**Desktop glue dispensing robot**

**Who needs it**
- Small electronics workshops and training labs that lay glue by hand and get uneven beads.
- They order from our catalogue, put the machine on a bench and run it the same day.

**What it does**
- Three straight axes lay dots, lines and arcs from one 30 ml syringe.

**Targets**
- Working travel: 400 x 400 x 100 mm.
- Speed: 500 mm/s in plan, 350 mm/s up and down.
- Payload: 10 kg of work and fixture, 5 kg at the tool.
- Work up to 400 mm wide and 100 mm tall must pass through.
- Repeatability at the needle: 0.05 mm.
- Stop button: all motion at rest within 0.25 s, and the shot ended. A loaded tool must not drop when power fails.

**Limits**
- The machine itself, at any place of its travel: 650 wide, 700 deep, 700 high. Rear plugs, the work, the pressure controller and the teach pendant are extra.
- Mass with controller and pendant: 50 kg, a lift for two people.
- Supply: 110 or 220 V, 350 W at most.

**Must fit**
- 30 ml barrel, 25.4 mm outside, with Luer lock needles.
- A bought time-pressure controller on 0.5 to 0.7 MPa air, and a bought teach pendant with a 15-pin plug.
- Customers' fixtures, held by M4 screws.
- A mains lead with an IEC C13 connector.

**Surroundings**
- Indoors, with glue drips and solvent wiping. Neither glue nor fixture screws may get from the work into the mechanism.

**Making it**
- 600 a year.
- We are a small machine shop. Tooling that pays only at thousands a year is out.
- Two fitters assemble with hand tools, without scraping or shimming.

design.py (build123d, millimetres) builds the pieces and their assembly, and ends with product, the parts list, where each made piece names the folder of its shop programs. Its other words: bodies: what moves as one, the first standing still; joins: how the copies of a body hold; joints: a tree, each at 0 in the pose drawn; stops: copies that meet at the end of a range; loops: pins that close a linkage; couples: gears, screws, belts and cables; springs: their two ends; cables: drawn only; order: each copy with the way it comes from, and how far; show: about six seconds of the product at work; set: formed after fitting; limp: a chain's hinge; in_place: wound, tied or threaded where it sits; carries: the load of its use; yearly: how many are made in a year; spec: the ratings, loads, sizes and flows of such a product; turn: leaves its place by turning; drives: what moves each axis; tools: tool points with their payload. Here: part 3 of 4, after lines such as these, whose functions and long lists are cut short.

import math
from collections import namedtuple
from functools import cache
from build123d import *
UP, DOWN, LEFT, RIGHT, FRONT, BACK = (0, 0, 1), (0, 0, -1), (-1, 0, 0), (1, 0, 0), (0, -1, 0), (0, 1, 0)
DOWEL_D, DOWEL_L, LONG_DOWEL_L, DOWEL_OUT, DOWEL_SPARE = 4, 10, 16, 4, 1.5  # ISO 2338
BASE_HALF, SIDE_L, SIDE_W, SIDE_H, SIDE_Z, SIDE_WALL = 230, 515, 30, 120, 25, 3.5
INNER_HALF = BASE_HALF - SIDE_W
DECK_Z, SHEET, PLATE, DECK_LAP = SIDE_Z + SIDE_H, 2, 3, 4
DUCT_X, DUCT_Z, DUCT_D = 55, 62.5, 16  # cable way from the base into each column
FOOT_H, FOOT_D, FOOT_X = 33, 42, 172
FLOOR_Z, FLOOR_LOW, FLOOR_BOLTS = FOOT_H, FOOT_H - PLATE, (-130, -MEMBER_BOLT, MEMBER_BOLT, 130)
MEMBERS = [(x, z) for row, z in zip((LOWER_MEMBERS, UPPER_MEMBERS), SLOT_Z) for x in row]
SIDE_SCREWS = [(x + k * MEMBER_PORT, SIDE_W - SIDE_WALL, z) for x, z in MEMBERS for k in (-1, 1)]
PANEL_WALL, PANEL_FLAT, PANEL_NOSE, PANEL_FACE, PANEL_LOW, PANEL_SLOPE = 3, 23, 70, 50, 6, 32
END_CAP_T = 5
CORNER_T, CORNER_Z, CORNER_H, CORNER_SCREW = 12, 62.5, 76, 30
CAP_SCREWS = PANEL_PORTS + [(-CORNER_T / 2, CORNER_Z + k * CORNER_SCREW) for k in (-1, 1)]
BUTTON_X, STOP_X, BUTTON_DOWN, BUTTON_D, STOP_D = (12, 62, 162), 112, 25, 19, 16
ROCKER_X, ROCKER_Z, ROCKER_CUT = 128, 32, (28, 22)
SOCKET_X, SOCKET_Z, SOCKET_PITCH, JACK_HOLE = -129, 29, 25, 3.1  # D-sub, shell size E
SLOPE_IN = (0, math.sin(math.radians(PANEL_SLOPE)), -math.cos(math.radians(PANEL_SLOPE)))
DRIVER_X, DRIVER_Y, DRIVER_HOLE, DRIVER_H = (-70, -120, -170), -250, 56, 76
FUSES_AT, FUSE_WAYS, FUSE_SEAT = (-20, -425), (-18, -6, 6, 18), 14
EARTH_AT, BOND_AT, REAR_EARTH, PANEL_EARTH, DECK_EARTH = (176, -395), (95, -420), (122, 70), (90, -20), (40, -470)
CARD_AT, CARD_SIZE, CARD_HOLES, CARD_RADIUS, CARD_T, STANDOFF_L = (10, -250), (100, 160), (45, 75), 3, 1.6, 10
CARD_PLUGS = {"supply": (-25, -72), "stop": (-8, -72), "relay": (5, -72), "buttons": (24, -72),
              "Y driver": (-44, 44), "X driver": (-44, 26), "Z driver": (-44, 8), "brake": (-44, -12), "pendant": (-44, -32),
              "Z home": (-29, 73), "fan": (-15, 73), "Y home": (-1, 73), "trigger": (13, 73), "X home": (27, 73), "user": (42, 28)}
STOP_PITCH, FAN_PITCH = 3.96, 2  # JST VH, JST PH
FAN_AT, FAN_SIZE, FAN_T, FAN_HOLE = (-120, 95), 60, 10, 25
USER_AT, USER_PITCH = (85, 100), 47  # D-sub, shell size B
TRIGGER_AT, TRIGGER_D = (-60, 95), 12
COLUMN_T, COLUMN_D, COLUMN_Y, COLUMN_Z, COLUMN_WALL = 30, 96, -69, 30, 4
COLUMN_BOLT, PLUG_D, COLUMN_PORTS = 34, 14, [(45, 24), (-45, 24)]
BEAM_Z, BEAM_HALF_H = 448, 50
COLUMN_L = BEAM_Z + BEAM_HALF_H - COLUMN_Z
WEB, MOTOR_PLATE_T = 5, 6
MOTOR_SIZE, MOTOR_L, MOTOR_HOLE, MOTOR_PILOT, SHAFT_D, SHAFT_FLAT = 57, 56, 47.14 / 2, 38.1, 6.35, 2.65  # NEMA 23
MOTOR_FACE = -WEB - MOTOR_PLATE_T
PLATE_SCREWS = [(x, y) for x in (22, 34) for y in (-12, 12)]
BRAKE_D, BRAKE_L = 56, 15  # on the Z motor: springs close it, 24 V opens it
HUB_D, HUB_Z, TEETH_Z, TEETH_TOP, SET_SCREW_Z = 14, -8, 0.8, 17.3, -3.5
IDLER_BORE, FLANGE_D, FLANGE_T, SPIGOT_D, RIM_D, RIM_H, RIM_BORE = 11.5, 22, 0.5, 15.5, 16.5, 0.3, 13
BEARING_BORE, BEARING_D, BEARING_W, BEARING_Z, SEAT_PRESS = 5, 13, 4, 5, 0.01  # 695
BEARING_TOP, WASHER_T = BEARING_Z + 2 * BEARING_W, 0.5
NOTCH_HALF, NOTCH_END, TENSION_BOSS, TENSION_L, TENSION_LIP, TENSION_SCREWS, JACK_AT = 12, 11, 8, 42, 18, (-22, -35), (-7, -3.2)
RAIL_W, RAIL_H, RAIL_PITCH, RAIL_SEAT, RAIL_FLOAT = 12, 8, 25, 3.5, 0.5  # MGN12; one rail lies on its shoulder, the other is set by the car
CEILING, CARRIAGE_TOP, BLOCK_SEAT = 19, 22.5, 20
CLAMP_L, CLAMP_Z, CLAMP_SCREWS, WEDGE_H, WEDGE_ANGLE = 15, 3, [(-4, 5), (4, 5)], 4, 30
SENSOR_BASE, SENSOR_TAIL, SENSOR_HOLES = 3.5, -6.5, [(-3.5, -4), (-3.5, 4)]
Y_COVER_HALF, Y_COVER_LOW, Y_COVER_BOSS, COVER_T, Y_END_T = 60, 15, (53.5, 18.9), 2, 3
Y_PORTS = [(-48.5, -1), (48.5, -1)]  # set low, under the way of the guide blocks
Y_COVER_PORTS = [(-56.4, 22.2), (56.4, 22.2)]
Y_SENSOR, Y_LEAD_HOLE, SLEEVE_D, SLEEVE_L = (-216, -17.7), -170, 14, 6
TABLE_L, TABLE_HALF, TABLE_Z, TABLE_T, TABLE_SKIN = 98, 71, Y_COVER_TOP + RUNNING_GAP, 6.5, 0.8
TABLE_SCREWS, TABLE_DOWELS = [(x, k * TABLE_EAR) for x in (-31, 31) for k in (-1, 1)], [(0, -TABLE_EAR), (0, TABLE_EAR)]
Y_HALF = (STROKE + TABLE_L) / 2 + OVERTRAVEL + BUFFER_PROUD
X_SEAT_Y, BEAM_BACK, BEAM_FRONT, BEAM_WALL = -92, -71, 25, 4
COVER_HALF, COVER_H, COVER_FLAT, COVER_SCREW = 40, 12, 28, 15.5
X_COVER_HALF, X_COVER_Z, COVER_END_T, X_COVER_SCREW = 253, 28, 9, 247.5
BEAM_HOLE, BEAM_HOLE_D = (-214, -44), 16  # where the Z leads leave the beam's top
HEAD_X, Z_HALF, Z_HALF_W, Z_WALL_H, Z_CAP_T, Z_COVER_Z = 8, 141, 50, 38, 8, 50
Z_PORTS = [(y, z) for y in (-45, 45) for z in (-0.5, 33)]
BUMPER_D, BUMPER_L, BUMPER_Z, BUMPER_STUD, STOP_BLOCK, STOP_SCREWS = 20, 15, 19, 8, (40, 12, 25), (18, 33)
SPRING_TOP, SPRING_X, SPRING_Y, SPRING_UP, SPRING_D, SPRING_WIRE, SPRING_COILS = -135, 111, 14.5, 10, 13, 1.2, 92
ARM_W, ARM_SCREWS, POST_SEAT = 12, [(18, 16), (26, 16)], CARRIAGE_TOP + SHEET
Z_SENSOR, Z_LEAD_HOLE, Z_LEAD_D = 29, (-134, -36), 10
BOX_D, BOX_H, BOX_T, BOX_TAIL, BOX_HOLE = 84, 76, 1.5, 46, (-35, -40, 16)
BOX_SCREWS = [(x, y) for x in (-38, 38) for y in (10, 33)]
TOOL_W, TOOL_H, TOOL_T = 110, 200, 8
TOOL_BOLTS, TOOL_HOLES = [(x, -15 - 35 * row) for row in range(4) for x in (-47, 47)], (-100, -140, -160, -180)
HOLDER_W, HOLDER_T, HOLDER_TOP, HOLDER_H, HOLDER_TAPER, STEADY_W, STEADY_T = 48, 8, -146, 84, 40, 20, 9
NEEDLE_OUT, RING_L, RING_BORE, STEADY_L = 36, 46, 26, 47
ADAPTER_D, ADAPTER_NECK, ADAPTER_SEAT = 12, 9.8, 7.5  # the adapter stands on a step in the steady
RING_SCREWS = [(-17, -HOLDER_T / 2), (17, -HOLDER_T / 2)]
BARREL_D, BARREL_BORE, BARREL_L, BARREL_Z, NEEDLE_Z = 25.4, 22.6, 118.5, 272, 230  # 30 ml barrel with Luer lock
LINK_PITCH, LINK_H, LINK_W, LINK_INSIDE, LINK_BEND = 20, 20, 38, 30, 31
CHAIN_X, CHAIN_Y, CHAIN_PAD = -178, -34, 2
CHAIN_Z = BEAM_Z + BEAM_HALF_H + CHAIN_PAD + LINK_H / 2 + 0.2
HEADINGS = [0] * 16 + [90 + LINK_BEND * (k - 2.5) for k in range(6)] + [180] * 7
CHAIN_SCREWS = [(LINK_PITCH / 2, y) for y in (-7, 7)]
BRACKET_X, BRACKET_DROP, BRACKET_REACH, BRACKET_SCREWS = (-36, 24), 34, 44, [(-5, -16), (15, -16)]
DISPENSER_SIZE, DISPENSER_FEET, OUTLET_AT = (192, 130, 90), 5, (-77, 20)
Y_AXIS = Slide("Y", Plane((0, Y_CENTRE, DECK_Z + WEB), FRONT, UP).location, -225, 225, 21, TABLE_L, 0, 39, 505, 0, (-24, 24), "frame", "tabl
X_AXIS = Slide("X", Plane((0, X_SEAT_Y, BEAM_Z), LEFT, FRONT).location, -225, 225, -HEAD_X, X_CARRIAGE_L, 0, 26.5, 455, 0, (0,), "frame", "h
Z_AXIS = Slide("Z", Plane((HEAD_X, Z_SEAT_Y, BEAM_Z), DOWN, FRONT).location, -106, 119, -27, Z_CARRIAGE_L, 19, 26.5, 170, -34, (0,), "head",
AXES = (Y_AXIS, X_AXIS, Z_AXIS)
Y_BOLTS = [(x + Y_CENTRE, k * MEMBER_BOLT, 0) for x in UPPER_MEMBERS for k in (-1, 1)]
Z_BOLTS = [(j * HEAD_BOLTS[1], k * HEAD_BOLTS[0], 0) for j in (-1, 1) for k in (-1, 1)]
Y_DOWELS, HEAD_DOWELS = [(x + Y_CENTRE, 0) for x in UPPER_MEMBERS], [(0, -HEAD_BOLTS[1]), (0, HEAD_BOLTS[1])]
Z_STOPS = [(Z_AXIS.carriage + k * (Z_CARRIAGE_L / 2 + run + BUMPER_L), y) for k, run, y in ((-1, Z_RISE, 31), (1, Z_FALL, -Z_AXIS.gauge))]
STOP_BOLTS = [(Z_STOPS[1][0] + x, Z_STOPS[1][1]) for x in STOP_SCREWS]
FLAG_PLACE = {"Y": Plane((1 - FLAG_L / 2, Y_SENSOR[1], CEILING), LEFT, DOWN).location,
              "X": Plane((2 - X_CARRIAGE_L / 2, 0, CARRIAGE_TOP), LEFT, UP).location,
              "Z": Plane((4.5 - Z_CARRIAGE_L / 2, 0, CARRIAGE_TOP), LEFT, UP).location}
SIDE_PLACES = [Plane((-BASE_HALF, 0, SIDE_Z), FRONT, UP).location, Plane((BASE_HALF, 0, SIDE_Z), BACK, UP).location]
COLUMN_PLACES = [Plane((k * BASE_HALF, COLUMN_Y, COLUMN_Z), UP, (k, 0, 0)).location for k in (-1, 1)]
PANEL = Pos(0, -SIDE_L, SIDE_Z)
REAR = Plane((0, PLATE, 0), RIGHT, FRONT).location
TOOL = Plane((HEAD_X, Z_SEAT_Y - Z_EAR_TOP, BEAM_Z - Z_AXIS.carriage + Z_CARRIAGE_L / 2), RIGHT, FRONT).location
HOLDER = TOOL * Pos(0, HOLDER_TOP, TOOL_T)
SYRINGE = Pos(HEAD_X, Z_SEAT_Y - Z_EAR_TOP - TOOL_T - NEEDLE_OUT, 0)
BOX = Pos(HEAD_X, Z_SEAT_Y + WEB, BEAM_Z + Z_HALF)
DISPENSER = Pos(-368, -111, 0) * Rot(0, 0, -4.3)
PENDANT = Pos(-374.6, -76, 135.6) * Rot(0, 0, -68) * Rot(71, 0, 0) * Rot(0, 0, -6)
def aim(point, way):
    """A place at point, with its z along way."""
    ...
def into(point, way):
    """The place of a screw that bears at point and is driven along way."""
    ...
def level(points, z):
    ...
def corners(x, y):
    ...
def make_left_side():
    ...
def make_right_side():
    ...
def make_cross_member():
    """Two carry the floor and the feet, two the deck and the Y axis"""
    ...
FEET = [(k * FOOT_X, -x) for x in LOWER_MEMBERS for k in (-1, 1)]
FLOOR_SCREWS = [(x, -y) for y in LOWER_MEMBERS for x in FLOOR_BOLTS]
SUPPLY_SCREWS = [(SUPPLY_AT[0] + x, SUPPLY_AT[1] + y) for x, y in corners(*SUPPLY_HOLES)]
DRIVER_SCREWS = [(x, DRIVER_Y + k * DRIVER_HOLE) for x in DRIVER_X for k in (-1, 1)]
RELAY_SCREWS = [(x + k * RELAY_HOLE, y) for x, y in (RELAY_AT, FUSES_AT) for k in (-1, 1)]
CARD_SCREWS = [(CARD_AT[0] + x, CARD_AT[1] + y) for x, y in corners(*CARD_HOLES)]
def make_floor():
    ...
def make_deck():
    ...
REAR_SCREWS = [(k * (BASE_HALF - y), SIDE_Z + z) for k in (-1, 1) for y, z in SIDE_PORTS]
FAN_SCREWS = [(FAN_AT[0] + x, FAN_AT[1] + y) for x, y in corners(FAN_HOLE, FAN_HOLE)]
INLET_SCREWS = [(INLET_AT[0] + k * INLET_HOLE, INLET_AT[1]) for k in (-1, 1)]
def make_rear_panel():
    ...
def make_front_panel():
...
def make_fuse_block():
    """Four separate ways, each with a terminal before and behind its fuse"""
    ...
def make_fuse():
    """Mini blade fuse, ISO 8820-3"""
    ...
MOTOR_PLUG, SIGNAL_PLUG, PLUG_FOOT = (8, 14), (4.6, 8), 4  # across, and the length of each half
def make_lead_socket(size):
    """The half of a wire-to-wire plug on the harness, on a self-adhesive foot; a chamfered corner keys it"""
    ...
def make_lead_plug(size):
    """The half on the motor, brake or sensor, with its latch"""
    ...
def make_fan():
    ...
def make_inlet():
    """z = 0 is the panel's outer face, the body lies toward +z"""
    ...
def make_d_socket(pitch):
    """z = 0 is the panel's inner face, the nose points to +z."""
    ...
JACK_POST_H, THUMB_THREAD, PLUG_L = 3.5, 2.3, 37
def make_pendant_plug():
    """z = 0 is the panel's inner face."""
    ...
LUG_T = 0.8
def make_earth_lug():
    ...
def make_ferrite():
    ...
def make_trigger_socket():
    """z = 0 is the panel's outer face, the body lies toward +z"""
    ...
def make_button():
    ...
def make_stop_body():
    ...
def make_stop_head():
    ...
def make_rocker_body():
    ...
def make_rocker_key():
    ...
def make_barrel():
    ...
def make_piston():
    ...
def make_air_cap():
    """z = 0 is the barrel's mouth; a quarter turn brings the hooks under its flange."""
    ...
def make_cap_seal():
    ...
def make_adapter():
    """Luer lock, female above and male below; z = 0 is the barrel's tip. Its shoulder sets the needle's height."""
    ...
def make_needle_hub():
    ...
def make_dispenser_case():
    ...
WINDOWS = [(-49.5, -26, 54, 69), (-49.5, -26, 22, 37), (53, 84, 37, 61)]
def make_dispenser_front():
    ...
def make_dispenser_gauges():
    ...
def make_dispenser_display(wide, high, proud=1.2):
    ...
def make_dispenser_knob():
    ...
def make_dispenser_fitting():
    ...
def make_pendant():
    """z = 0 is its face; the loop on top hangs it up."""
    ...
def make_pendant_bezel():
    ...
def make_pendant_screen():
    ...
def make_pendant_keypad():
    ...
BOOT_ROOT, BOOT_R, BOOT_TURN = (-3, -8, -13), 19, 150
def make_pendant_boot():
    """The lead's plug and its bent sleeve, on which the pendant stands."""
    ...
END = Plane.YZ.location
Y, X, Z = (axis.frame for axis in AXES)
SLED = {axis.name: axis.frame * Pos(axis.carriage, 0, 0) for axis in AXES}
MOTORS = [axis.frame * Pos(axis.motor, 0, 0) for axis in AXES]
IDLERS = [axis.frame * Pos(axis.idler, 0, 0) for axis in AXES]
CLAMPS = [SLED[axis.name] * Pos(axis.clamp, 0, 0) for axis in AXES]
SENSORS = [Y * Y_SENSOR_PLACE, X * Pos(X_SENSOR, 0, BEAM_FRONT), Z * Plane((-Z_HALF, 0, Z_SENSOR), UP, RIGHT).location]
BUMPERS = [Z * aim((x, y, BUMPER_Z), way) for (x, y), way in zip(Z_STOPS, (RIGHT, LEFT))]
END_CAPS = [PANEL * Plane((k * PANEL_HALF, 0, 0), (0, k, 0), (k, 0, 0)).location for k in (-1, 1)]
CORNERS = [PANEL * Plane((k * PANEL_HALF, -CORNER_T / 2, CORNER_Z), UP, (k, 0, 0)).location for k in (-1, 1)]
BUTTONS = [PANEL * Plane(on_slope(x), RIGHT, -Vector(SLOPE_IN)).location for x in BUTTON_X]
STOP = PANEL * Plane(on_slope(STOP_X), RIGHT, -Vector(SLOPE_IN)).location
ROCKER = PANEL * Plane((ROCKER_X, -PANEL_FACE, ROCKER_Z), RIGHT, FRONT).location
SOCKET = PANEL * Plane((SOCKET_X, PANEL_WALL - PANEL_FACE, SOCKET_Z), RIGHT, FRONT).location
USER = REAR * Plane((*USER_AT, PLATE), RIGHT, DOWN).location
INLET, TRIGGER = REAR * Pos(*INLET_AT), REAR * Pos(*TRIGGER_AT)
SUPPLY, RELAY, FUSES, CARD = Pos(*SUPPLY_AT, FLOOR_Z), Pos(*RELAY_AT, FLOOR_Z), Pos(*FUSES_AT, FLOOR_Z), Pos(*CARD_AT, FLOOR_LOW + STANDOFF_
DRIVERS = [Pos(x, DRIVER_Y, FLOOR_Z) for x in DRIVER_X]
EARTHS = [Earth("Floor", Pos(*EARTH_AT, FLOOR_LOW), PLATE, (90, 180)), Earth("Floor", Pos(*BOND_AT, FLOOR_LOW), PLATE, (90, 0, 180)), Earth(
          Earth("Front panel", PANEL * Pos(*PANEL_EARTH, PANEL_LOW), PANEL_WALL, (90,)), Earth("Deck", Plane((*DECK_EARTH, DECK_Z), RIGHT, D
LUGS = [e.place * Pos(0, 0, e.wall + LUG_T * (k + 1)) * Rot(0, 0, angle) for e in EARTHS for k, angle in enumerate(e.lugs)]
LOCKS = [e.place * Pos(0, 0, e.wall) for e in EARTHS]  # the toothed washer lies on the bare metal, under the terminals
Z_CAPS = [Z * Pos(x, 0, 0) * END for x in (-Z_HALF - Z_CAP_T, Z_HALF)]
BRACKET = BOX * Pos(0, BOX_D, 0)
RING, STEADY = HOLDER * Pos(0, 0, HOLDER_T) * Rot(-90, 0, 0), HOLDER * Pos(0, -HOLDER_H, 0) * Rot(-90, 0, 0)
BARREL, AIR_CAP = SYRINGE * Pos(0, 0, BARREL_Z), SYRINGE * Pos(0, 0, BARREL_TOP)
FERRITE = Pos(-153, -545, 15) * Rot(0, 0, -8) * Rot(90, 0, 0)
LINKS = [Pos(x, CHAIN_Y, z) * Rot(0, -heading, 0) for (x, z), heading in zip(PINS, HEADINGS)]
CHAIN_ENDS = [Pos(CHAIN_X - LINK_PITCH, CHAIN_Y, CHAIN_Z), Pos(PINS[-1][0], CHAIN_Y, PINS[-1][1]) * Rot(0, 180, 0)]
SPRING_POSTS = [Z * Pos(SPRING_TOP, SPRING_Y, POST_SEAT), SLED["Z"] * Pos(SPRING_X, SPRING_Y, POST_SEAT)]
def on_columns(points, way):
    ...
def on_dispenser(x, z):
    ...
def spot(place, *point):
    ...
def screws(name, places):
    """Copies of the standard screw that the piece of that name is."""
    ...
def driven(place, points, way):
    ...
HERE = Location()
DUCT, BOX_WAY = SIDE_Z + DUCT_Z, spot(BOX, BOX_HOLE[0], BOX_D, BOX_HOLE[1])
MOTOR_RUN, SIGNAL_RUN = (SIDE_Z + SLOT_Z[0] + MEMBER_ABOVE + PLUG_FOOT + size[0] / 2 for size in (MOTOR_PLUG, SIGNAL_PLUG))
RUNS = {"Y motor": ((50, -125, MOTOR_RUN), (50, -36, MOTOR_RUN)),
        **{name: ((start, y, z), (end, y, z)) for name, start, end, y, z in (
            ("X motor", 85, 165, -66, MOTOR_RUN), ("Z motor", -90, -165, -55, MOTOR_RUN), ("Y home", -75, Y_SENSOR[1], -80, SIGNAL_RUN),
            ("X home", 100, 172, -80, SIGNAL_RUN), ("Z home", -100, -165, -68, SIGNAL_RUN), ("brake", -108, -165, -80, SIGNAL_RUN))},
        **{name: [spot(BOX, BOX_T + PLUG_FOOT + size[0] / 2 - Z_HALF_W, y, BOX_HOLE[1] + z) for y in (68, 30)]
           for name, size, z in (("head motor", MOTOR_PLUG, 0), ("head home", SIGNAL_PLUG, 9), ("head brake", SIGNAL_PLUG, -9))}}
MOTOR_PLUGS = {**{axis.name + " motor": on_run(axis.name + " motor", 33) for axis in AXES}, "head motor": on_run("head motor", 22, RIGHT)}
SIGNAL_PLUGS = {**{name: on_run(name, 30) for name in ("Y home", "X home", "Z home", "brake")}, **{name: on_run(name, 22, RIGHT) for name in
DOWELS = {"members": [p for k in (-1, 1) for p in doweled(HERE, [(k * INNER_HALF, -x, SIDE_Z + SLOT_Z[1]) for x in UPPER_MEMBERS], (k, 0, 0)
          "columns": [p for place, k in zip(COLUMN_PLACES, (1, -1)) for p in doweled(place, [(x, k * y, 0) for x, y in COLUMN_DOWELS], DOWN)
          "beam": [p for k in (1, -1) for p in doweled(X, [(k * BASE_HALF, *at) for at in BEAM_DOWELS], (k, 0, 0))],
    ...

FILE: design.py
# All screws of the drives and of what moves go in with medium thread locker, but for the jack screws and the two that nip the syringe.
SCREWS = {"Side screw": "ISO4762 M5x16", "Floor screw": "ISO7380 M5x12", "Foot screw": "ISO4762 M6x25", "Supply screw": "ISO7380 M4x8", "Driver screw": "ISO7380 M4x10",
          "Card screw": "ISO7380 M3x6", "Rear screw": "ISO7380 M5x12", "Fan screw": "ISO7380 M4x20", "Inlet screw": "ISO7380 M3x8", "Corner screw": "ISO4762 M5x25",
          "End cap screw": "ISO10642 M4x14", "Column bolt": "ISO4762 M8x16", "Beam screw": "ISO7380 M4x40", "Column cap screw": "ISO7380 M3x8",
          "Motor screw": "ISO4762 M4x10", "Pulley screw": "ISO4026 M3x4", "Motor plate screw": "ISO10642 M4x10", "Tension screw": "ISO7380 M4x10", "Jack screw": "ISO4026 M3x20",
          "Rail screw": "ISO4762 M3x8", "Block screw": "ISO7380 M3x10", "Clamp screw": "ISO10642 M3x12", "Flag screw": "ISO7380 M3x5", "Sensor screw": "ISO7380 M3x8",
          "Y housing screw": "ISO7380 M5x16", "Y end screw": "ISO7380 M3x10", "Table screw": "ISO4762 M3x10", "X cover screw": "ISO7380 M4x20", "Head screw": "ISO10642 M5x16",
          "Z cap screw": "ISO10642 M4x16", "Z cover screw": "ISO7380 M3x8", "Box screw": "ISO10642 M3x12", "Bracket screw": "ISO7380 M3x6", "Chain screw": "ISO7380 M3x6",
          "Tool screw": "ISO4762 M5x12", "Holder screw": "ISO4762 M4x10", "Ring screw": "ISO10642 M3x16", "Steady screw": "ISO10642 M3x16", "Barrel screw": "ISO4026 M4x5",
          "Adapter screw": "ISO4026 M4x5", "Idler screw": "ISO7380 M3x6", "Table flag screw": "ISO10642 M3x5", "Arm screw": "ISO7380 M3x8", "Chain bolt": "ISO7380 M3x8", "Stop screw": "ISO4762 M5x30"}

if __name__ == "__main__":
    member, foot, corner, cap, slot_nut, plug = make_cross_member(), make_foot(), make_corner_block(), make_column_cap(), make_slot_nut(), make_hole_plug()
    motor, rotor, motor_plate, pulley, idler, pin, tensioner = make_motor(), make_rotor(), make_motor_plate(), make_pulley(), make_idler(), make_idler_pin(), make_tension_block()
    clamp, yoke, home_flag, sensor, guide, buffer = make_belt_clamp(), make_clamp_yoke(), make_home_flag(), make_home_sensor(), make_guide_block(), make_buffer()

    dowel, long_dowel, fuse, idler_washer = make_dowel(DOWEL_L), make_dowel(LONG_DOWEL_L), make_fuse(), make_ring(3.2, 7, WASHER_T)
    motor_socket, motor_plug, signal_socket, signal_plug = make_lead_socket(MOTOR_PLUG), make_lead_plug(MOTOR_PLUG), make_lead_socket(SIGNAL_PLUG), make_lead_plug(SIGNAL_PLUG)
    inner_ring, outer_ring = make_ring(BEARING_BORE, 7.6, BEARING_W), make_ring(7.7, BEARING_D, BEARING_W)
    y_rail, x_rail, z_rail, long_belt = make_rail(Y_AXIS), make_rail(X_AXIS), make_rail(Z_AXIS), make_belt(X_AXIS)
    driver, button, button_nut, standoff, lug = make_driver(), make_button(), make_nut(BUTTON_D, 22, 3), make_ring(3, 4.2, STANDOFF_L), make_earth_lug()
    jack_post, spring_post, clinch_nut, floor_nut = make_post(3, 4.75, JACK_POST_H, 6), make_spring_post(), make_clinch_nut(3, 6.3, 1.5), make_clinch_nut(4, 7.9, 2)
    nut, small_nut, duct_bush, sleeve = make_nut(4, 7, 3.2), make_nut(3, 5.5, 2.4), make_bush(DUCT_D, SIDE_W + COLUMN_WALL + 1), make_ring(SLEEVE_D - 2.3, SLEEVE_D + 0.3, SLEEVE_L, -SLEEVE_L)
    flange, spacer, stud, washer = make_belt_flange(), make_ring(4.3, SPACER_D, SPACER_L), make_ring(0, 4, 12), make_ring(4.3, 8, LUG_T)
    bumper, bumper_stud = make_ring(0, BUMPER_D, BUMPER_L - 2, 2), make_bumper_stud()
    end_plate, cover_end, fitting, gauge, key = make_y_end_plate(), make_cover_end(), make_dispenser_fitting(), make_dispenser_display(23.5, 15), make_ring(0, 4.4, 2)
    assembly = Compound(children=[
        Pos(0, 0, FLOOR_LOW) * make_floor(),  # Floor-1
        *[Pos(0, -x, SIDE_Z + z) * member for x, z in MEMBERS],  # Cross member
        SIDE_PLACES[0] * make_left_side(),  # Left side-1
        SIDE_PLACES[1] * make_right_side(),  # Right side-1
        *screws("Side screw", [place * into((k * x, y, z), BACK) for place, k in zip(SIDE_PLACES, (1, -1)) for x, y, z in SIDE_SCREWS]),  # Side screw
        *[aim((k * INNER_HALF, -DUCT_X, SIDE_Z + DUCT_Z), (-k, 0, 0)) * duct_bush for k in (-1, 1)],  # Duct bush
        *screws("Floor screw", driven(HERE, level(FLOOR_SCREWS, FLOOR_LOW), UP)),  # Floor screw
        *[Pos(x, y, 0) * foot for x, y in FEET],  # Foot
        *screws("Foot screw", driven(HERE, level(FEET, FOOT_H - 12), UP)),  # Foot screw
        Pos(0, 0, DECK_Z - PLATE) * make_deck(),  # Deck-1
        SUPPLY * make_power_supply(),  # Power supply-1
        *screws("Supply screw", driven(HERE, level(SUPPLY_SCREWS, FLOOR_LOW), UP)),  # Supply screw
        *[place * driver for place in DRIVERS],  # Stepper driver
        RELAY * make_relay(),  # Stop relay-1
        FUSES * make_fuse_block(),  # Fuse block-1
        *[FUSES * Pos(x, 0, FUSE_SEAT) * fuse for x in FUSE_WAYS[:3]],  # Driver fuse
        FUSES * Pos(FUSE_WAYS[3], 0, FUSE_SEAT) * fuse,  # Card fuse-1
        *[place * motor_socket for place in MOTOR_PLUGS.values()],  # Motor socket
        *[place * motor_plug for place in MOTOR_PLUGS.values()],  # Motor plug
        *[place * signal_socket for place in SIGNAL_PLUGS.values()],  # Signal socket
        *[place * signal_plug for place in SIGNAL_PLUGS.values()],  # Signal plug
        *[place * dowel for places in DOWELS.values() for place in places],  # Dowel
        *[Y * Pos(x, y, DOWEL_OUT - WEB - LONG_DOWEL_L) * long_dowel for x, y in Y_DOWELS],  # Long dowel
        *[aim((x, y, FLOOR_LOW), DOWN) * floor_nut for x, y in DRIVER_SCREWS + RELAY_SCREWS],  # Floor nut
        *screws("Driver screw", driven(HERE, level(DRIVER_SCREWS + RELAY_SCREWS, FLOOR_Z + 4), DOWN)),  # Driver screw
        *[Pos(x, y, FLOOR_LOW) * standoff for x, y in CARD_SCREWS],  # Card standoff
        CARD * make_motion_card(),  # Motion card-1
        *screws("Card screw", driven(CARD, level(corners(*CARD_HOLES), CARD_T), DOWN)),  # Card screw
        *[e.place * stud for e in EARTHS[:-1]],  # Earth stud
        EARTHS[-1].place * stud,  # Deck stud-1
        *[place * lug for place in LUGS],  # Earth lug
        *[place * washer for place in LOCKS],  # Earth lock washer
        *[place * Pos(0, 0, LUG_T * (len(e.lugs) + 1)) * nut for place, e in zip(LOCKS, EARTHS)],  # Earth nut
        REAR * make_rear_panel(),  # Rear panel-1
        *screws("Rear screw", driven(REAR, level(REAR_SCREWS, 0), UP)),  # Rear screw
        REAR * Pos(*FAN_AT, PLATE) * make_fan(),  # Fan-1
        *screws("Fan screw", driven(REAR, level(FAN_SCREWS, 0), UP)),  # Fan screw
        *[REAR * Pos(x, y, PLATE + FAN_T) * nut for x, y in FAN_SCREWS],  # Fan nut
        INLET * make_inlet(),  # Mains inlet-1
        *screws("Inlet screw", driven(REAR, level(INLET_SCREWS, -4), UP)),  # Inlet screw
        USER * make_d_socket(USER_PITCH),  # User socket-1
        TRIGGER * make_trigger_socket(),  # Trigger socket-1
        TRIGGER * Pos(0, 0, PLATE) * make_nut(TRIGGER_D, 15, 2.5),  # Trigger nut-1
        PANEL * make_front_panel(),  # Front panel-1
        END_CAPS[0] * make_left_end_cap(),  # Left end cap-1
        END_CAPS[1] * make_right_end_cap(),  # Right end cap-1
        *screws("End cap screw", [place * into((k * y, z, END_CAP_T), DOWN) for place, k in zip(END_CAPS, (-1, 1)) for y, z in CAP_SCREWS]),  # End cap screw
        *[place * corner for place in CORNERS],  # Corner block
        *screws("Corner screw", [into((x, -SIDE_L - CORNER_T, z), BACK) for x, z in REAR_SCREWS]),  # Corner screw
        *[place * button for place in BUTTONS],  # Button
        *[place * Pos(0, 0, -PANEL_WALL - 3) * button_nut for place in BUTTONS],  # Button nut
        STOP * make_stop_body(),  # Stop switch-1
        STOP * make_stop_head(),  # Stop mushroom-1
        STOP * Pos(0, 0, -PANEL_WALL - 3) * make_nut(STOP_D, 19, 3),  # Stop nut-1
        ROCKER * make_rocker_body(),  # Mains switch-1
        ROCKER * make_rocker_key(),  # Mains rocker-1
        SOCKET * make_d_socket(SOCKET_PITCH),  # Pendant socket-1
        *[place * Pos(k * pitch / 2, 0, wall) * jack_post for place, pitch, wall in ((SOCKET, SOCKET_PITCH, PANEL_WALL), (USER, USER_PITCH, PLATE)) for k in (-1, 1)],  # Jack post
        COLUMN_PLACES[0] * make_left_column(),  # Left column-1
        COLUMN_PLACES[1] * make_right_column(),  # Right column-1
        *[place * Pos(x, y, 0) * Rot(0, 0, 90) * slot_nut for place, k in zip(COLUMN_PLACES, (1, -1)) for x, y in [(x, k * y) for x, y in COLUMN_BOLTS]],  # Slot nut
        *screws("Column bolt", on_columns(level(COLUMN_BOLTS, COLUMN_WALL), DOWN)),  # Column bolt
        *[place * plug for place in on_columns(level(COLUMN_BOLTS, COLUMN_T), DOWN)],  # Hole plug
        *[place * spacer for place in on_columns(level(COLUMN_SCREWS, COLUMN_WALL), DOWN)],  # Beam spacer
        *screws("Beam screw", on_columns(level(COLUMN_SCREWS, COLUMN_WALL + SPACER_L), DOWN)),  # Beam screw
        *[place * Pos(COLUMN_L, 0, 0) * END * cap for place in COLUMN_PLACES],  # Column cap
        *screws("Column cap screw", on_columns([(COLUMN_L + SHEET, *p) for p in COLUMN_PORTS], LEFT)),  # Column cap screw
        *[place * Pos(0, 0, MOTOR_FACE) * motor for place in MOTORS[:2]],  # Motor
        MOTORS[2] * Pos(0, 0, MOTOR_FACE) * make_brake_motor(),  # Brake motor-1
        *[place * Pos(0, 0, MOTOR_FACE) * rotor for place in MOTORS[:2]],  # Rotor
        MOTORS[2] * Pos(0, 0, MOTOR_FACE) * make_brake_rotor(),  # Brake rotor-1
        *[place * motor_plate for place in MOTORS],  # Motor plate
        *screws("Motor screw", [s for place in MOTORS for s in driven(place, level(corners(MOTOR_HOLE, MOTOR_HOLE), MOTOR_FACE - 5), UP)]),  # Motor screw
        *screws("Motor plate screw", [s for place in MOTORS for s in driven(place, level(PLATE_SCREWS, 0), DOWN)]),  # Motor plate screw
        *[place * pulley for place in MOTORS],  # Pulley
        *screws("Pulley screw", [place * s for place in MOTORS for s in (into((SHAFT_FLAT + 4, 0, SET_SCREW_Z), LEFT), into((0, SHAFT_D / 2 + 4, SET_SCREW_Z), FRONT))]),  # Pulley screw
        *[place * tensioner for place in IDLERS],  # Tension block
        *screws("Tension screw", [place * Pos(x, 0, 0) for place in IDLERS for x in TENSION_SCREWS]),  # Tension screw
        *screws("Jack screw", [place * into((20 - NOTCH_END, *JACK_AT), LEFT) for place in IDLERS]),  # Jack screw
        *[place * pin for place in IDLERS],  # Idler pin
        *[place * idler for place in IDLERS],  # Idler
        *[place * Pos(0, 0, z) * flange for place in MOTORS for z in (TEETH_Z - FLANGE_T, TEETH_TOP)],  # Pulley flange
        *[place * Pos(0, 0, z) * flange for place in IDLERS for z in (TEETH_Z - FLANGE_T, TEETH_TOP)],  # Idler flange
        *[place * Pos(0, 0, BEARING_Z + k * BEARING_W) * inner_ring for place in IDLERS for k in (0, 1)],  # Bearing inner ring
        *[place * Pos(0, 0, BEARING_Z + k * BEARING_W) * outer_ring for place in IDLERS for k in (0, 1)],  # Bearing outer ring
        *[place * Pos(0, 0, BEARING_TOP) * idler_washer for place in IDLERS],  # Idler washer
        *screws("Idler screw", [place * Pos(0, 0, BEARING_TOP + WASHER_T) for place in IDLERS]),  # Idler screw
        *[axis.frame * long_belt for axis in AXES[:2]],  # Long belt
        Z * Pos((Z_AXIS.motor + Z_AXIS.idler) / 2, 0, 0) * make_belt(Z_AXIS),  # Short belt-1
        *[place * clamp for place in CLAMPS],  # Belt clamp
        *[place * yoke for place in CLAMPS],  # Clamp yoke
        *screws("Clamp screw", [s for place in CLAMPS for s in driven(place, level(CLAMP_SCREWS, CARRIAGE_TOP), DOWN)]),  # Clamp screw
        *[Y * Pos(Y_AXIS.rail_at, k * Y_AXIS.gauge, 0) * y_rail for k in (-1, 1)],  # Y rail
        *[X * Pos(X_AXIS.rail_at, k * X_AXIS.gauge, 0) * x_rail for k in (-1, 1)],  # X rail
        *[Z * Pos(Z_AXIS.rail_at, k * Z_AXIS.gauge, 0) * z_rail for k in (-1, 1)],  # Z rail
        *screws("Rail screw", [s for axis in AXES for s in driven(axis.frame, level(rail_screws(axis), RAIL_SEAT), DOWN)]),  # Rail screw
        *[SLED[axis.name] * Pos(x, k * axis.gauge, 0) * guide for axis in AXES for x in axis.blocks for k in (-1, 1)],  # Guide block
        *screws("Block screw", [s for axis in AXES for s in driven(SLED[axis.name], level(block_screws(axis), BLOCK_SEAT), DOWN)]),  # Block screw
        SLED["Y"] * FLAG_PLACE["Y"] * make_table_flag(),  # Table flag-1
        *[SLED[name] * FLAG_PLACE[name] * home_flag for name in "XZ"],  # Home flag
        *screws("Table flag screw", [SLED["Y"] * s for s in flag_screws(Y_AXIS)]),  # Table flag screw
        *screws("Flag screw", [SLED[axis.name] * s for axis in AXES[1:] for s in flag_screws(axis)]),  # Flag screw
        *[place * sensor for place in SENSORS],  # Home sensor
        *screws("Sensor screw", [s for place in SENSORS for s in driven(place, level(SENSOR_HOLES, SENSOR_BASE), DOWN)]),  # Sensor screw
        *[SLED[axis.name] * place * buffer for axis in AXES[:2] for place in buffer_places(axis)],  # Buffer
        *[place * sleeve for place in (Y * Pos(Y_LEAD_HOLE, Y_SENSOR[1], 0), X * Pos(-BASE_HALF - SENSOR_WAY[1], -SENSOR_WAY[0], BEAM_FRONT))],  # Lead sleeve
        Y * make_y_housing(),  # Y housing-1
        *screws("Y housing screw", driven(Y, Y_BOLTS, DOWN)),  # Y housing screw
        Y * make_y_cover(),  # Y cover-1
        *[Y * Pos(x, 0, 0) * END * end_plate for x in (-Y_HALF - Y_END_T, Y_HALF)],  # Y end plate
        *screws("Y end screw", [Y * into((k * (Y_HALF + Y_END_T), *p), (-k, 0, 0)) for k in (-1, 1) for p in Y_PORTS + Y_COVER_PORTS]),  # Y end screw
        SLED["Y"] * make_y_carriage(),  # Y carriage-1
        SLED["Y"] * Pos(0, 0, TABLE_Z) * make_table(),  # Table-1
        *screws("Table screw", driven(SLED["Y"], level(TABLE_SCREWS, TABLE_Z + TABLE_T - 3), DOWN)),  # Table screw
        X * make_beam(),  # Beam-1
        Pos(*BEAM_HOLE, BEAM_Z + BEAM_HALF_H + CHAIN_PAD) * make_bush(BEAM_HOLE_D, 7),  # Beam bush-1
        X * Pos(0, 0, X_COVER_Z) * make_x_cover(),  # X cover-1
        *[X * Pos(k * X_COVER_SCREW, 0, X_COVER_Z) * END * cover_end for k in (-1, 1)],  # Cover end
        *screws("X cover screw", driven(X, level(corners(X_COVER_SCREW, COVER_SCREW), X_COVER_Z + COVER_H), DOWN)),  # X cover screw
        SLED["X"] * make_x_carriage(),  # X carriage-1
        Z * make_z_housing(),  # Z housing-1
        Z * aim((*Z_LEAD_HOLE, -WEB), DOWN) * make_bush(Z_LEAD_D, WEB),  # Sensor bush-1
        *screws("Head screw", driven(Z, Z_BOLTS, DOWN)),  # Head screw
        Z_CAPS[0] * make_z_top_cap(),  # Z top cap-1
        Z_CAPS[1] * make_z_bottom_cap(),  # Z bottom cap-1
        *screws("Z cap screw", driven(Z_CAPS[0], level(Z_PORTS, 0), UP) + driven(Z_CAPS[1], level(Z_PORTS, Z_CAP_T), DOWN)),  # Z cap screw
        Z * Pos(0, 0, Z_COVER_Z) * make_z_cover(),  # Z cover-1
        *screws("Z cover screw", driven(Z, level(corners(Z_HALF + Z_CAP_T / 2, COVER_SCREW), Z_COVER_Z + COVER_H), DOWN)),  # Z cover screw
        Z * Pos(*Z_STOPS[1]) * make_stop_block(),  # Stop block-1
        *screws("Stop screw", driven(Z, level(STOP_BOLTS, STOP_BLOCK[2]), DOWN)),  # Stop screw
        *[place * bumper for place in BUMPERS],  # Bumper
        *[place * bumper_stud for place in BUMPERS],  # Bumper stud
        Z * Pos(SPRING_TOP, SPRING_Y, 0) * make_post(4, 8, POST_SEAT, 4.5),  # Spring standoff-1
        *[place * spring_post for place in SPRING_POSTS],  # Spring post
        SPRING_POSTS[0] * Plane((-SPRING_HOOK, 0, SPRING_UP), BACK, RIGHT).location * make_balance_spring(),  # Balance spring-1
        SLED["Z"] * Pos(0, 0, CARRIAGE_TOP) * make_spring_arm(),  # Spring arm-1
        *screws("Arm screw", driven(SLED["Z"], level(ARM_SCREWS, POST_SEAT), DOWN)),  # Arm screw
        SPRING_POSTS[1] * Pos(0, 0, -SHEET - 3.2) * nut,  # Post nut-1
        BOX * make_motor_box(),  # Motor box-1
        *[BOX * place * clinch_nut for place in [aim((x, y, -BOX_T), DOWN) for x, y in BOX_SCREWS] + [aim((x, BOX_D - BOX_T, z), FRONT) for x, z in BRACKET_SCREWS]],  # Clinch nut
        BOX * aim((BOX_HOLE[0], BOX_D, BOX_HOLE[1]), BACK) * make_bush(BOX_HOLE[2], 3),  # Box bush-1
        *screws("Box screw", driven(BOX, level(BOX_SCREWS, Z_CAP_T), DOWN)),  # Box screw
        BRACKET * make_chain_bracket(),  # Chain bracket-1
        *screws("Bracket screw", driven(BRACKET, [(x, SHEET, z) for x, z in BRACKET_SCREWS], FRONT)),  # Bracket screw
        *[place * make_chain_link(True) for place in CHAIN_ENDS],  # Chain end
        *screws("Chain screw", driven(CHAIN_ENDS[0], level(CHAIN_SCREWS, 2 - LINK_H / 2), DOWN)),  # Chain screw
        *screws("Chain bolt", driven(BRACKET, level(BRACKET_HOLES, BRACKET_Z + SHEET), DOWN)),  # Chain bolt
        *[CHAIN_ENDS[1] * Pos(x, y, 2 - LINK_H / 2) * small_nut for x, y in CHAIN_SCREWS],  # Chain nut
        *[place * make_chain_link() for place in LINKS],  # Chain link
        SLED["Z"] * make_z_carriage(),  # Z carriage-1
        TOOL * make_tool_plate(),  # Tool plate-1
        *screws("Tool screw", driven(TOOL, level(TOOL_BOLTS[:4], TOOL_T - 5), DOWN)),  # Tool screw
        HOLDER * make_holder_back(),  # Holder back-1
        *screws("Holder screw", driven(HOLDER, level(HOLDER_BOLTS[:2], HOLDER_T - 4), DOWN)),  # Holder screw
        RING * make_holder_ring(),  # Holder ring-1
        *screws("Ring screw", driven(HOLDER, level(RING_SCREWS, 0), UP)),  # Ring screw
        STEADY * make_holder_steady(),  # Holder steady-1
        *screws("Steady screw", driven(STEADY, [(x, -y, -STEADY_T) for x, y in STEADY_SCREWS], UP)),  # Steady screw
        *screws("Barrel screw", driven(RING, [(0, HOLDER_T - NEEDLE_OUT - BARREL_D / 2 - 5, -HOLDER_T / 2)], BACK)),  # Barrel screw
        *screws("Adapter screw", driven(STEADY, [(0, -NEEDLE_OUT - ADAPTER_D / 2 - 5, -STEADY_T / 2)], BACK)),  # Adapter screw
        BARREL * make_barrel(),  # Barrel-1
        BARREL * Pos(0, 0, 97) * make_piston(),  # Piston-1
        AIR_CAP * make_air_cap(),  # Air cap-1
        AIR_CAP * Pos(0, 0, -5.25) * make_cap_seal(),  # Cap seal-1
        BARREL * make_adapter(),  # Needle adapter-1
        BARREL * make_needle_hub(),  # Needle hub-1
        SYRINGE * make_ring(0.5, 0.8, 16, NEEDLE_Z),  # Needle-1
        DISPENSER * make_dispenser_case(),  # Dispenser case-1
        DISPENSER * make_dispenser_front(),  # Dispenser front-1
        DISPENSER * make_dispenser_gauges(),  # Dispenser bezel-1
        *[DISPENSER * Pos((x0 + x1) / 2, 0, (z0 + z1) / 2) * gauge for x0, x1, z0, z1 in WINDOWS[:2]],  # Dispenser gauge
        DISPENSER * Pos(68.5, 0, 49) * make_dispenser_display(31, 24),  # Dispenser timer-1
        *[on_dispenser(-46.5 + 9 * k, z) * Pos(0, 0, 1) * key for z in (17.3, 49.8) for k in range(3)],  # Dispenser key
        *[on_dispenser(56 + 9 * k, 30) * key for k in range(4)],  # Dispenser key
        on_dispenser(14, 38.5) * make_dispenser_knob(),  # Dispenser knob-1
        *[on_dispenser(OUTLET_AT[0], z) * fitting for z in (OUTLET_AT[1], 74)],  # Dispenser fitting
        DISPENSER * Pos(81, 0, 71.5) * make_dispenser_display(10, 12, 4),  # Dispenser power button-1
        DISPENSER * Pos(78, 0, 18) * make_dispenser_display(11, 11, 4),  # Dispenser shot button-1
        PENDANT * make_pendant(),  # Pendant case-1
        PENDANT * make_pendant_bezel(),  # Pendant bezel-1
        PENDANT * make_pendant_screen(),  # Pendant screen-1
        PENDANT * make_pendant_keypad(),  # Pendant keypad-1
        PENDANT * make_pendant_boot(),  # Pendant boot-1
        SOCKET * make_pendant_plug(),  # Pendant plug-1
        FERRITE * make_ferrite(),  # Ferrite-1
    ])

# ---------------------------------------------------------------- leads and hose

def bent(d, path, body="frame"):
    """Points along straight runs whose corners are bent to 3.5 diameters."""
    path = [Vector(p) for p in path]
    ways = [(b - a).normalized() for a, b in zip(path, path[1:])]
    points = [(path[0], ways[0])]
    for corner, before, after in zip(path[1:], ways, ways[1:]):
        reach = 3.5 * d * math.tan(math.radians(before.get_angle(after)) / 2)
        points += [(corner - before * reach, before), (corner + after * reach, after)]
    points.append((path[-1], ways[-1]))
    return [[body, list(p), list(way)] for k, (p, way) in enumerate(points) if not k or (p - points[k - 1][0]).length > 0.3]


def free(path, first, last, body="frame"):
    """Points along a curve that hangs freely."""
    path = [Vector(p) for p in path]
    ways = [Vector(first), *((b - a).normalized() + (c - b).normalized() for a, b, c in zip(path, path[1:], path[2:])), Vector(last)]
    return [[body, list(p), list(way.normalized())] for p, way in zip(path, ways)]


def lead(d, colour, *path, body="frame"):
    return {"d": d, "finish": colour + " plastic", "through": bent(d, path, body)}


def hop(d, colour, a, b, z):
    """Up from one terminal, across at height z, and down on another."""
    return lead(d, colour, a, (a.X, a.Y, z), (b.X, b.Y, z), b)


def earth_lead(a, b, *between, far=32):
    """From one ring terminal to another."""
    return lead(2.4, "green", spot(LUGS[a], 16, 0, 2), spot(LUGS[a], 32, 0, 2), *between, spot(LUGS[b], far, 0, 2), spot(LUGS[b], 16, 0, 2))


def through_chain(y):
    return [[f"link {k + 1}", list(spot(place, LINK_PITCH / 2, y - CHAIN_Y, 0)), list(Plane(place).x_dir)] for k, place in enumerate(LINKS)]


def to_head(d, to_chain, y, from_chain):
    """A lead that runs through the chain at y."""
    return {"d": d, "finish": "black plastic", "through": bent(d, [*to_chain, (CHAIN_X - 10, y, CHAIN_Z)]) + through_chain(y) + bent(d, [(CHAIN_OUT, y, CHAIN_TOP), *from_chain], "head")}


def plug_end(name, way):
    places, size = (MOTOR_PLUGS, MOTOR_PLUG) if name in MOTOR_PLUGS else (SIGNAL_PLUGS, SIGNAL_PLUG)
    return spot(places[name], 0, 0, way * size[1])


def to_socket(name):
    return [RUNS[name][0], plug_end(name, -1)]


def from_plug(name):
    return [plug_end(name, 1), RUNS[name][1]]


def plug_at(name, across=0):
    return spot(CARD, CARD_PLUGS[name][0] + across, CARD_PLUGS[name][1], CARD_T)


def from_card(name, z, across=0):
    p = plug_at(name, across)
    return [p, (p.X, p.Y, z)]


def to_switch(place, x, deep, z=85):
    tab = spot(place, x, 0, -deep)
    return [(tab.X, -470, z), tab + Vector(SLOPE_IN) * ((z - tab.Z) / SLOPE_IN[2]), tab]


def from_driver(k, z):
    """A motor lead leaves its driver, turns over behind it and comes down to height z."""
    p = spot(DRIVERS[k], 6, 36, DRIVER_H + 9)
    return [p, (p.X, p.Y, 135), (p.X, -175, 135), (p.X, -175, z)]


POLE = {name: spot(SUPPLY, *p) for name, p in SUPPLY_POLES.items()}
CONTACT = {name: spot(RELAY, *p, 46) for name, p in RELAY_POLES.items()}
LINE, NEUTRAL, EARTH = (spot(INLET, *p, 58) for p in INLET_POLES)
FUSE_IN, FUSE_OUT = ([spot(FUSES, x, y, FUSE_SEAT + 8) for x in FUSE_WAYS] for y in (-11, 11))
RISER, CHAIN_TOP, CHAIN_OUT = BASE_HALF + 17, PINS[-1][1], PINS[-1][0] - LINK_PITCH / 2
BRAKE_END = spot(MOTORS[2] * Rot(0, 0, -45), BRAKE_D / 2, 0, MOTOR_FACE - MOTOR_L - BRAKE_L / 2)
Z_SENSOR_END, Z_SENSOR_WAY = spot(SENSORS[2], SENSOR_TAIL, 0, 2), spot(Z, *Z_LEAD_HOLE, 0)
X_SENSOR_END, Y_SENSOR_END = spot(SENSORS[1], -4, 6.7, 1.8), spot(SENSORS[0], SENSOR_TAIL, 0, 2)
BOOT_END = PENDANT * Pos(*BOOT_ROOT) * Pos(0, 0, -BOOT_R) * Rot(BOOT_TURN, 0, 0) * Pos(0, 0, BOOT_R)

# Rails
#   Mains, 110 or 220 V, 350 W: inlet with T 6.3 A fuse and filter, two-pole rocker, power supply.
#   Earth: from the inlet to its own stud in the floor and on to the supply; from a second stud to rear panel, front panel and deck. The sides take it by the rear screws, in masked threads.
#   24 V, 14.6 A from the supply, in 2.5 mm2 as far as the fuse block: through a 3 A fuse the motion card (1.2 A with fan, sensors, brake, relay coil and trigger; 0.5 mm2),
#   and through the stop relay's 25 A contact and a 5 A fuse each the three drivers (2.8 A each; 0.75 mm2).
#   5 V, 1 A and 3.3 V, 0.3 A are made on the card, for the drivers' inputs, the pendant and the microcontroller.
# Loads
#   Y, X and Z motor: drivers 1, 2 and 3, four cores of 0.75 mm2; step, direction and enable come from the card's three driver plugs.
#   Y, X and Z home sensor: three inputs with optocouplers, three cores each. Start, pause and home button: three more inputs, two wires each.
#   Stop button: its closed contact feeds the brake, the dispenser's trigger and the relay's coil, and a further input reads it. Pressing it closes the brake and ends the shot at once;
#   the card ramps X and Y down within 0.08 s, and the relay, held by a capacitor, cuts all three drivers after 0.2 s (stop category 1).
#   Z brake: 24 V, 0.3 A, sunk by an output of its own only while the Z driver holds; it closes whenever the power fails, and holds 136 N against 60 N of slide and payload.
#   Fan: 24 V, 0.1 A from the card. Dispenser: 24 V from the stop contact, sunk by one output, by the trigger socket.
#   Eight inputs and eight outputs: the user socket. Pendant: RS-232 and 5 V.
#   There are no encoders. The last of the list is the air hose.
CABLES = [
    *[lead(2.4, colour, start, (start.X, -470, start.Z), spot(ROCKER, x, 5.5, -55), spot(ROCKER, x, 5.5, -30)) for colour, start, x in (("brown", LINE, -7), ("blue", NEUTRAL, 7))],
    *[lead(2.4, colour, spot(ROCKER, x, -5.5, -30), spot(ROCKER, x, -5.5, -50), (ROCKER_X + x, -495, 72), (end.X, end.Y, 72), end) for colour, end, x in (("brown", POLE["L"], -7), ("blue", POLE["N"], 7))],
    lead(2.4, "green", EARTH, (EARTH.X, -90, EARTH.Z), (EARTH_AT[0], -358, EARTH.Z), spot(LUGS[0], 37, 0, 2), spot(LUGS[0], 16, 0, 2)),
    lead(2.4, "green", POLE["earth"], POLE["earth"] + (0, 0, 15), spot(LUGS[1], 34, 0, 31), spot(LUGS[1], 34, 0, 2), spot(LUGS[1], 16, 0, 2)),
    earth_lead(2, 5, spot(LUGS[2], 32, 0, 77), (REAR_EARTH[0], -300, 110), far=40),
    earth_lead(3, 6, spot(LUGS[3], 32, 0, 34), spot(LUGS[6], 32, 0, 34)),
    earth_lead(4, 7, spot(LUGS[4], 32, 0, 40), spot(LUGS[7], 32, 0, 42)),
    hop(3.4, "red", POLE["+V 1"], CONTACT["in"], 100),
    *[hop(3.4, "red", CONTACT["out"], way, 94) for way in FUSE_IN[:3]],
    *[lead(2.2, "red", way, (way.X, way.Y, 95), (end.X, -330, 127), (end.X, end.Y, 127), end) for way, end in zip(FUSE_OUT[2::-1], [spot(place, 6, 18, DRIVER_H + 9) for place in DRIVERS])],
    *[hop(2.2, "black", POLE["-V 1"], spot(place, 6, 13, DRIVER_H + 9), 131) for place in DRIVERS],
    lead(3.4, "red", POLE["+V 2"], POLE["+V 2"] + (0, 0, 24), (55, -440, POLE["+V 2"].Z + 24), (FUSE_IN[3].X, FUSE_IN[3].Y, POLE["+V 2"].Z + 24), FUSE_IN[3]),
    hop(1.8, "red", FUSE_OUT[3], plug_at("supply", -2.5), 86),
    hop(1.8, "black", POLE["-V 2"], plug_at("supply", 2.5), 62),
    *[hop(1.4, "orange", plug_at("relay", x), CONTACT[coil], 90) for x, coil in ((-1.25, "coil 1"), (1.25, "coil 2"))],
    *[lead(1.8, "orange", *from_card("stop", 85, k * STOP_PITCH / 2), *to_switch(STOP, 4 * k, 34)) for k in (-1, 1)],
    *[lead(1.2, "white", *from_card("buttons", 85, 5 * n - 5 + 1.25 * k), *to_switch(place, 4 * k, 32)) for n, place in enumerate(BUTTONS) for k in (-1, 1)],
    *[hop(3.5, "grey", plug_at(axis.name + " driver"), spot(place, 6, -29, DRIVER_H + 9), 130 + 4 * k) for k, (axis, place) in enumerate(zip(AXES, DRIVERS))],
    lead(4, "grey", *from_card("pendant", 76), (-34, -340, 76), spot(SOCKET, 0, 24, -150), spot(SOCKET, 0, 24, -67), spot(SOCKET, 0, 0, -32), spot(SOCKET, 0, 0, -9)),
    lead(6, "grey", *from_card("user", USER_AT[1]), spot(USER, 0, 0, -140), spot(USER, 0, 0, -9)),
    *[lead(1.2, colour, *from_card("fan", FAN_AT[1] + k, k), (FAN_AT[0] + 29.3, -140, FAN_AT[1] + k), (FAN_AT[0] + 29.3, -FAN_T, FAN_AT[1] + k)) for colour, k in (("red", -FAN_PITCH / 2), ("black", FAN_PITCH / 2))],
    *[lead(1.4, colour, start, (start.X, start.Y, 104), spot(TRIGGER, x, 9, 120), spot(TRIGGER, x, 0, 50), spot(TRIGGER, x, 0, 13))
      for colour, start, x in (("orange", plug_at("trigger", -1.25), -1.5), ("grey", plug_at("trigger", 1.25), 1.5))],
    lead(5, "black", *from_driver(0, MOTOR_RUN), *to_socket("Y motor")),
    lead(5, "black", *from_driver(1, 78), (-114, -130, 78), (85, -130, 78), *to_socket("X motor")),
    lead(5, "black", *from_driver(2, DUCT), (-90, -125, DUCT), *to_socket("Z motor")),
    lead(3, "black", *from_card("Y home", 106), (-75, -112, 90), *to_socket("Y home")),
    lead(3, "black", *from_card("X home", 108), (100, -135, 108), *to_socket("X home")),
    lead(3, "black", *from_card("Z home", 100), (-100, -120, 100), *to_socket("Z home")),
    lead(3, "black", *from_card("brake", 70), (-46, -240, 70), (-46, -135, 70), (-108, -110, SIGNAL_RUN), *to_socket("brake")),
    lead(5, "black", *from_plug("Y motor"), spot(MOTORS[0], 0, MOTOR_SIZE / 2, -60)),
    lead(3, "black", *from_plug("Y home"), (Y_SENSOR[1], -100.5, 115), (Y_SENSOR[1], -100.5, 139), (Y_SENSOR[1], -86, Y_SENSOR_END.Z), Y_SENSOR_END),
    lead(5, "black", *from_plug("X motor"), (186, -52, DUCT), (RISER, -52, DUCT), (RISER, -52, 370), (240, -52, 395), (240, -52, BEAM_Z - MOTOR_SIZE / 2)),
    lead(3, "black", *from_plug("X home"), (190, -58, DUCT + 2), (RISER - 3, -58, DUCT + 2), (RISER - 3, -58, 340), (X_SENSOR_END.X, -100, 380), (X_SENSOR_END.X, -100, 408.2),
         (X_SENSOR_END.X, X_SENSOR_END.Y, 427), X_SENSOR_END),
    to_head(5, [*from_plug("Z motor"), (-186, -52, DUCT), (-RISER, -52, DUCT), (-RISER, -52, 425), (BEAM_HOLE[0], -46.5, 468), (BEAM_HOLE[0], -46.5, CHAIN_Z)], -46,
            [(-65, -46, CHAIN_TOP), (-65, -34, BOX_WAY.Z), BOX_WAY + (-3, 24, 0), BOX_WAY + (-3, -4, 0), *to_socket("head motor")]),
    to_head(3, [*from_plug("Z home"), (-188, -58, DUCT + 2), (3 - RISER, -58, DUCT + 2), (3 - RISER, -58, 415), (BEAM_HOLE[0] + 2, -41, 465), (BEAM_HOLE[0] + 2, -41, CHAIN_Z)], -41,
            [(-56, -41, CHAIN_TOP), (-56, -40, BOX_WAY.Z + 3.5), BOX_WAY + (2, 14, 3.5), BOX_WAY + (2, -4, 3.5), *to_socket("head home")]),
    to_head(3, [*from_plug("brake"), (-188, -58, DUCT - 2), (-3 - RISER, -58, DUCT - 2), (-3 - RISER, -58, 415), (BEAM_HOLE[0] - 2, -40.5, 465), (BEAM_HOLE[0] - 2, -40.5, CHAIN_Z)], -37.5,
            [(-50, -37.5, CHAIN_TOP), (-50, -42, BOX_WAY.Z - 3.5), BOX_WAY + (2, 14, -3.5), BOX_WAY + (2, -4, -3.5), *to_socket("head brake")]),
    lead(5, "black", *from_plug("head motor"), BOX_WAY + (6.5, -65, 0), body="head"),
    lead(3, "black", *from_plug("head home"), (Z_SENSOR_WAY.X, -128, Z_SENSOR_WAY.Z), (Z_SENSOR_WAY.X, -158, Z_SENSOR_WAY.Z), Z_SENSOR_END + (0, 11, 0), Z_SENSOR_END, body="head"),
    lead(3, "black", *from_plug("head brake"), RUNS["head brake"][1] + (0, 0, -21), (RUNS["head brake"][1].X, BRAKE_END.Y, BOX_WAY.Z - 30), BRAKE_END, body="head"),
    lead(4, "black", spot(TRIGGER, 0, 0, -8), spot(TRIGGER, 0, 0, -45), (-130, 60, 2.5), (-290, 75, 2.5), spot(DISPENSER, 40, 175, 30), spot(DISPENSER, 40, 142, 30)),
    {"d": 5.5, "finish": "black plastic", "through": free([spot(SOCKET, 0, 0, PLUG_L), (-145, -612, 50), (-161, -599, 33), spot(FERRITE, 0, 0, 24)], FRONT, -Plane(FERRITE).z_dir)},
    {"d": 5.5, "finish": "black plastic", "through": free([spot(FERRITE, 0, 0, -24), (-138, -470, 4), (-135, -300, 3.5), (-135, -10, 3.5), (-180, 45, 3.5), (-250, 52, 15), (-274, 44, 70), (-287, 15, 104),
                                                           (-303, -12, 121), (-318, -40, 123), BOOT_END.position],
                                                          -Plane(FERRITE).z_dir, Plane(BOOT_END).y_dir)},
    {"d": 4.8, "finish": "clear", "through":
        free([spot(DISPENSER, OUTLET_AT[0], -22, OUTLET_AT[1]), (-434, -156, 14), (-390, -168, 10), (-338, -160, 19), (-309, -148, 50), (-306, -128, 112), (-301, -60, 170), (-295, -8, 250), (-277, 5, 355),
              (-268, -2, 425), (-250, -7, 470), (-226, -14, 501), (CHAIN_X - 18, -25, CHAIN_Z)], FRONT, RIGHT) + through_chain(-25)
        + free([(CHAIN_OUT, -25, CHAIN_TOP), (-26, -18, 577), (-33, -12, 552), (-46, -23, 537), (-56, -42, 547), (-74, -60, 559), (-110, -90, 545), (-135, -130, 520)], LEFT, (-0.35, -0.75, -0.55), "head")
        + free([(-138, -215, 453), (-108, -250, 432), (-67, -272, 431), (-30, -284, 442), (-2, -274, 455), spot(AIR_CAP, 0, -1, 49), spot(AIR_CAP, 0, 0, 28)], (0.3, -0.75, -0.55), DOWN, "tool")},
]


# ---------------------------------------------------------------- the product

def some(name, first, last=None):
    return [f"{name}-{k}" for k in range(first, (last or first) + 1)]


def one(*names):
    return [name + "-1" for name in names]


def of(axis, *names):
    """The copies of these shared pieces that belong to one axis."""
    def count(a, name):
        return {"Rail screw": len(rail_screws(a)), "Block screw": len(block_screws(a)), "Guide block": 2 * len(a.blocks), "Motor screw": 4, "Motor plate screw": 4,
                "Jack screw": 1, "Idler screw": 1}.get(name, 2 if name.split()[-1] in ("screw", "ring", "flange") else 1)

    def copies(name):
        if axis is Z_AXIS and name in ("Motor", "Rotor"):
            return one("Brake " + name.lower())
        start = sum(count(a, name) for a in AXES[:AXES.index(axis)])
        return some(name, start + 1, start + count(axis, name))
    return [copy for name in names for copy in copies(name)]


def dowels(joint):
    start = sum(len(DOWELS[name]) for name in list(DOWELS)[:list(DOWELS).index(joint)])
    return some("Dowel", start + 1, start + len(DOWELS[joint]))


def plugs(kind, first, last=None):
    return some(kind + " socket", first, last) + some(kind + " plug", first, last)


def put(copies, way=None, travel=60):
    return {"put": copies, "from": list(way), "travel": travel} if way else {"put": copies}


def group(name, way, travel, *steps):
    return [{"group": name, "steps": list(steps)}, put(["@" + name], way, travel)]


def earth_steps(k):
    """A stud is pressed in after the finish; its washer, terminals and nut follow."""
    up, first = Plane(EARTHS[k].place).z_dir, sum(len(e.lugs) for e in EARTHS[:k])
    stack = some("Earth lock washer", k + 1) + some("Earth lug", first + 1, first + len(EARTHS[k].lugs)) + some("Earth nut", k + 1)
    return [put([STUDS[k]], -up, 20), *[put([copy], up, 20) for copy in stack]]


def drive_steps(axis):
    """Motor and idler go into the housing."""
    frame, n = Plane(axis.frame), axis.name
    inner, outer, set_screws, flanges = of(axis, "Bearing inner ring"), of(axis, "Bearing outer ring"), of(axis, "Pulley screw"), of(axis, "Idler flange")
    lower, upper = of(axis, "Pulley flange")
    return [*group(n + " motor", -frame.x_dir if n == "X" else -frame.z_dir, 90, put(of(axis, "Motor", "Rotor")),
                   *group(n + " pulley", frame.z_dir, 60, put(of(axis, "Pulley")), put([lower], -frame.z_dir, 20), put([upper], frame.z_dir, 20)), put(set_screws[:1], frame.x_dir),
                   put(set_screws[1:], frame.y_dir), put(of(axis, "Motor plate"), frame.z_dir), put(of(axis, "Motor screw"), -frame.z_dir, 80)),
            put(of(axis, "Motor plate screw"), frame.z_dir),
            *group(n + " tensioner", frame.x_dir, 90, put(of(axis, "Tension block")), put(of(axis, "Idler pin"), frame.z_dir), put(of(axis, "Jack screw"), frame.x_dir),
                   *group(n + " idler", frame.z_dir, 40, put(of(axis, "Idler")), put(flanges[:1], -frame.z_dir, 20), put(flanges[1:], frame.z_dir, 20),
                          *[put(list(rings), frame.z_dir) for rings in zip(inner, outer)]),
                   put(of(axis, "Idler washer"), frame.z_dir, 20), put(of(axis, "Idler screw"), frame.z_dir, 20)),
            put(of(axis, "Tension screw"), frame.z_dir)]


def slide_steps(axis):
    """Rails, blocks, belt and carriage."""
    frame, n, blocks, flag_side = Plane(axis.frame), axis.name, of(axis, "Guide block"), Plane(axis.frame * FLAG_PLACE[axis.name]).z_dir
    return [put(some(n + " rail", 1, 2), frame.z_dir), put(of(axis, "Rail screw"), frame.z_dir),
            *[put(blocks[2 * k:2 * k + 2], frame.x_dir * way, 330) for k, way in enumerate((-1, 1)[:len(axis.blocks)])],
            {"put": [BELTS[n]], "in_place": "wound"},  # endless: it is looped over both wheels while the tension block is still loose
            put(of(axis, "Belt clamp"), frame.z_dir), put(of(axis, "Clamp yoke"), frame.z_dir),
            *group(n + " slide", frame.z_dir, 80, put(one(n + " carriage")), put([FLAGS[n]], flag_side), put(FLAG_SCREWS[n], frame.z_dir), put(dowels(axis.carrier), frame.z_dir, 20),
                   *[put(pair, frame.x_dir * k, 20) for pair, k in ((BUFFERS[n][:2], -1), (BUFFERS[n][2:], 1)) if pair]),
            put(of(axis, "Block screw", "Clamp screw"), frame.z_dir)]


def chain_angles(x):
    """Each link's hinge with the head at x: the bend rolls along the chain."""
    goal, start, bend = (PINS[-1][0] + x, PINS[-1][1]), HEADINGS.count(0) - 0.5 + x / (2 * LINK_PITCH), LINK_BEND
    for _ in range(60):
        headings = [min(max((k - start) * bend, 0), 180) for k in range(len(HEADINGS))]
        end = chain_pins(headings)[-1]
        start, bend = start + (goal[0] - end[0]) / (3 * LINK_PITCH), bend - (goal[1] - end[1]) / 4
    turns = [0] + [a - b for a, b in zip(headings, HEADINGS)]
    return {f"link {k + 1}": round(turns[k + 1] - turns[k], 3) for k in range(len(HEADINGS))}


def glide(start, end, seconds):
    steps = max(1, math.ceil(abs(end[0] - start[0]) / 10))
    return [([a + (b - a) * (k + 1) / steps for a, b in zip(start, end)], seconds / steps) for k in range(steps)]
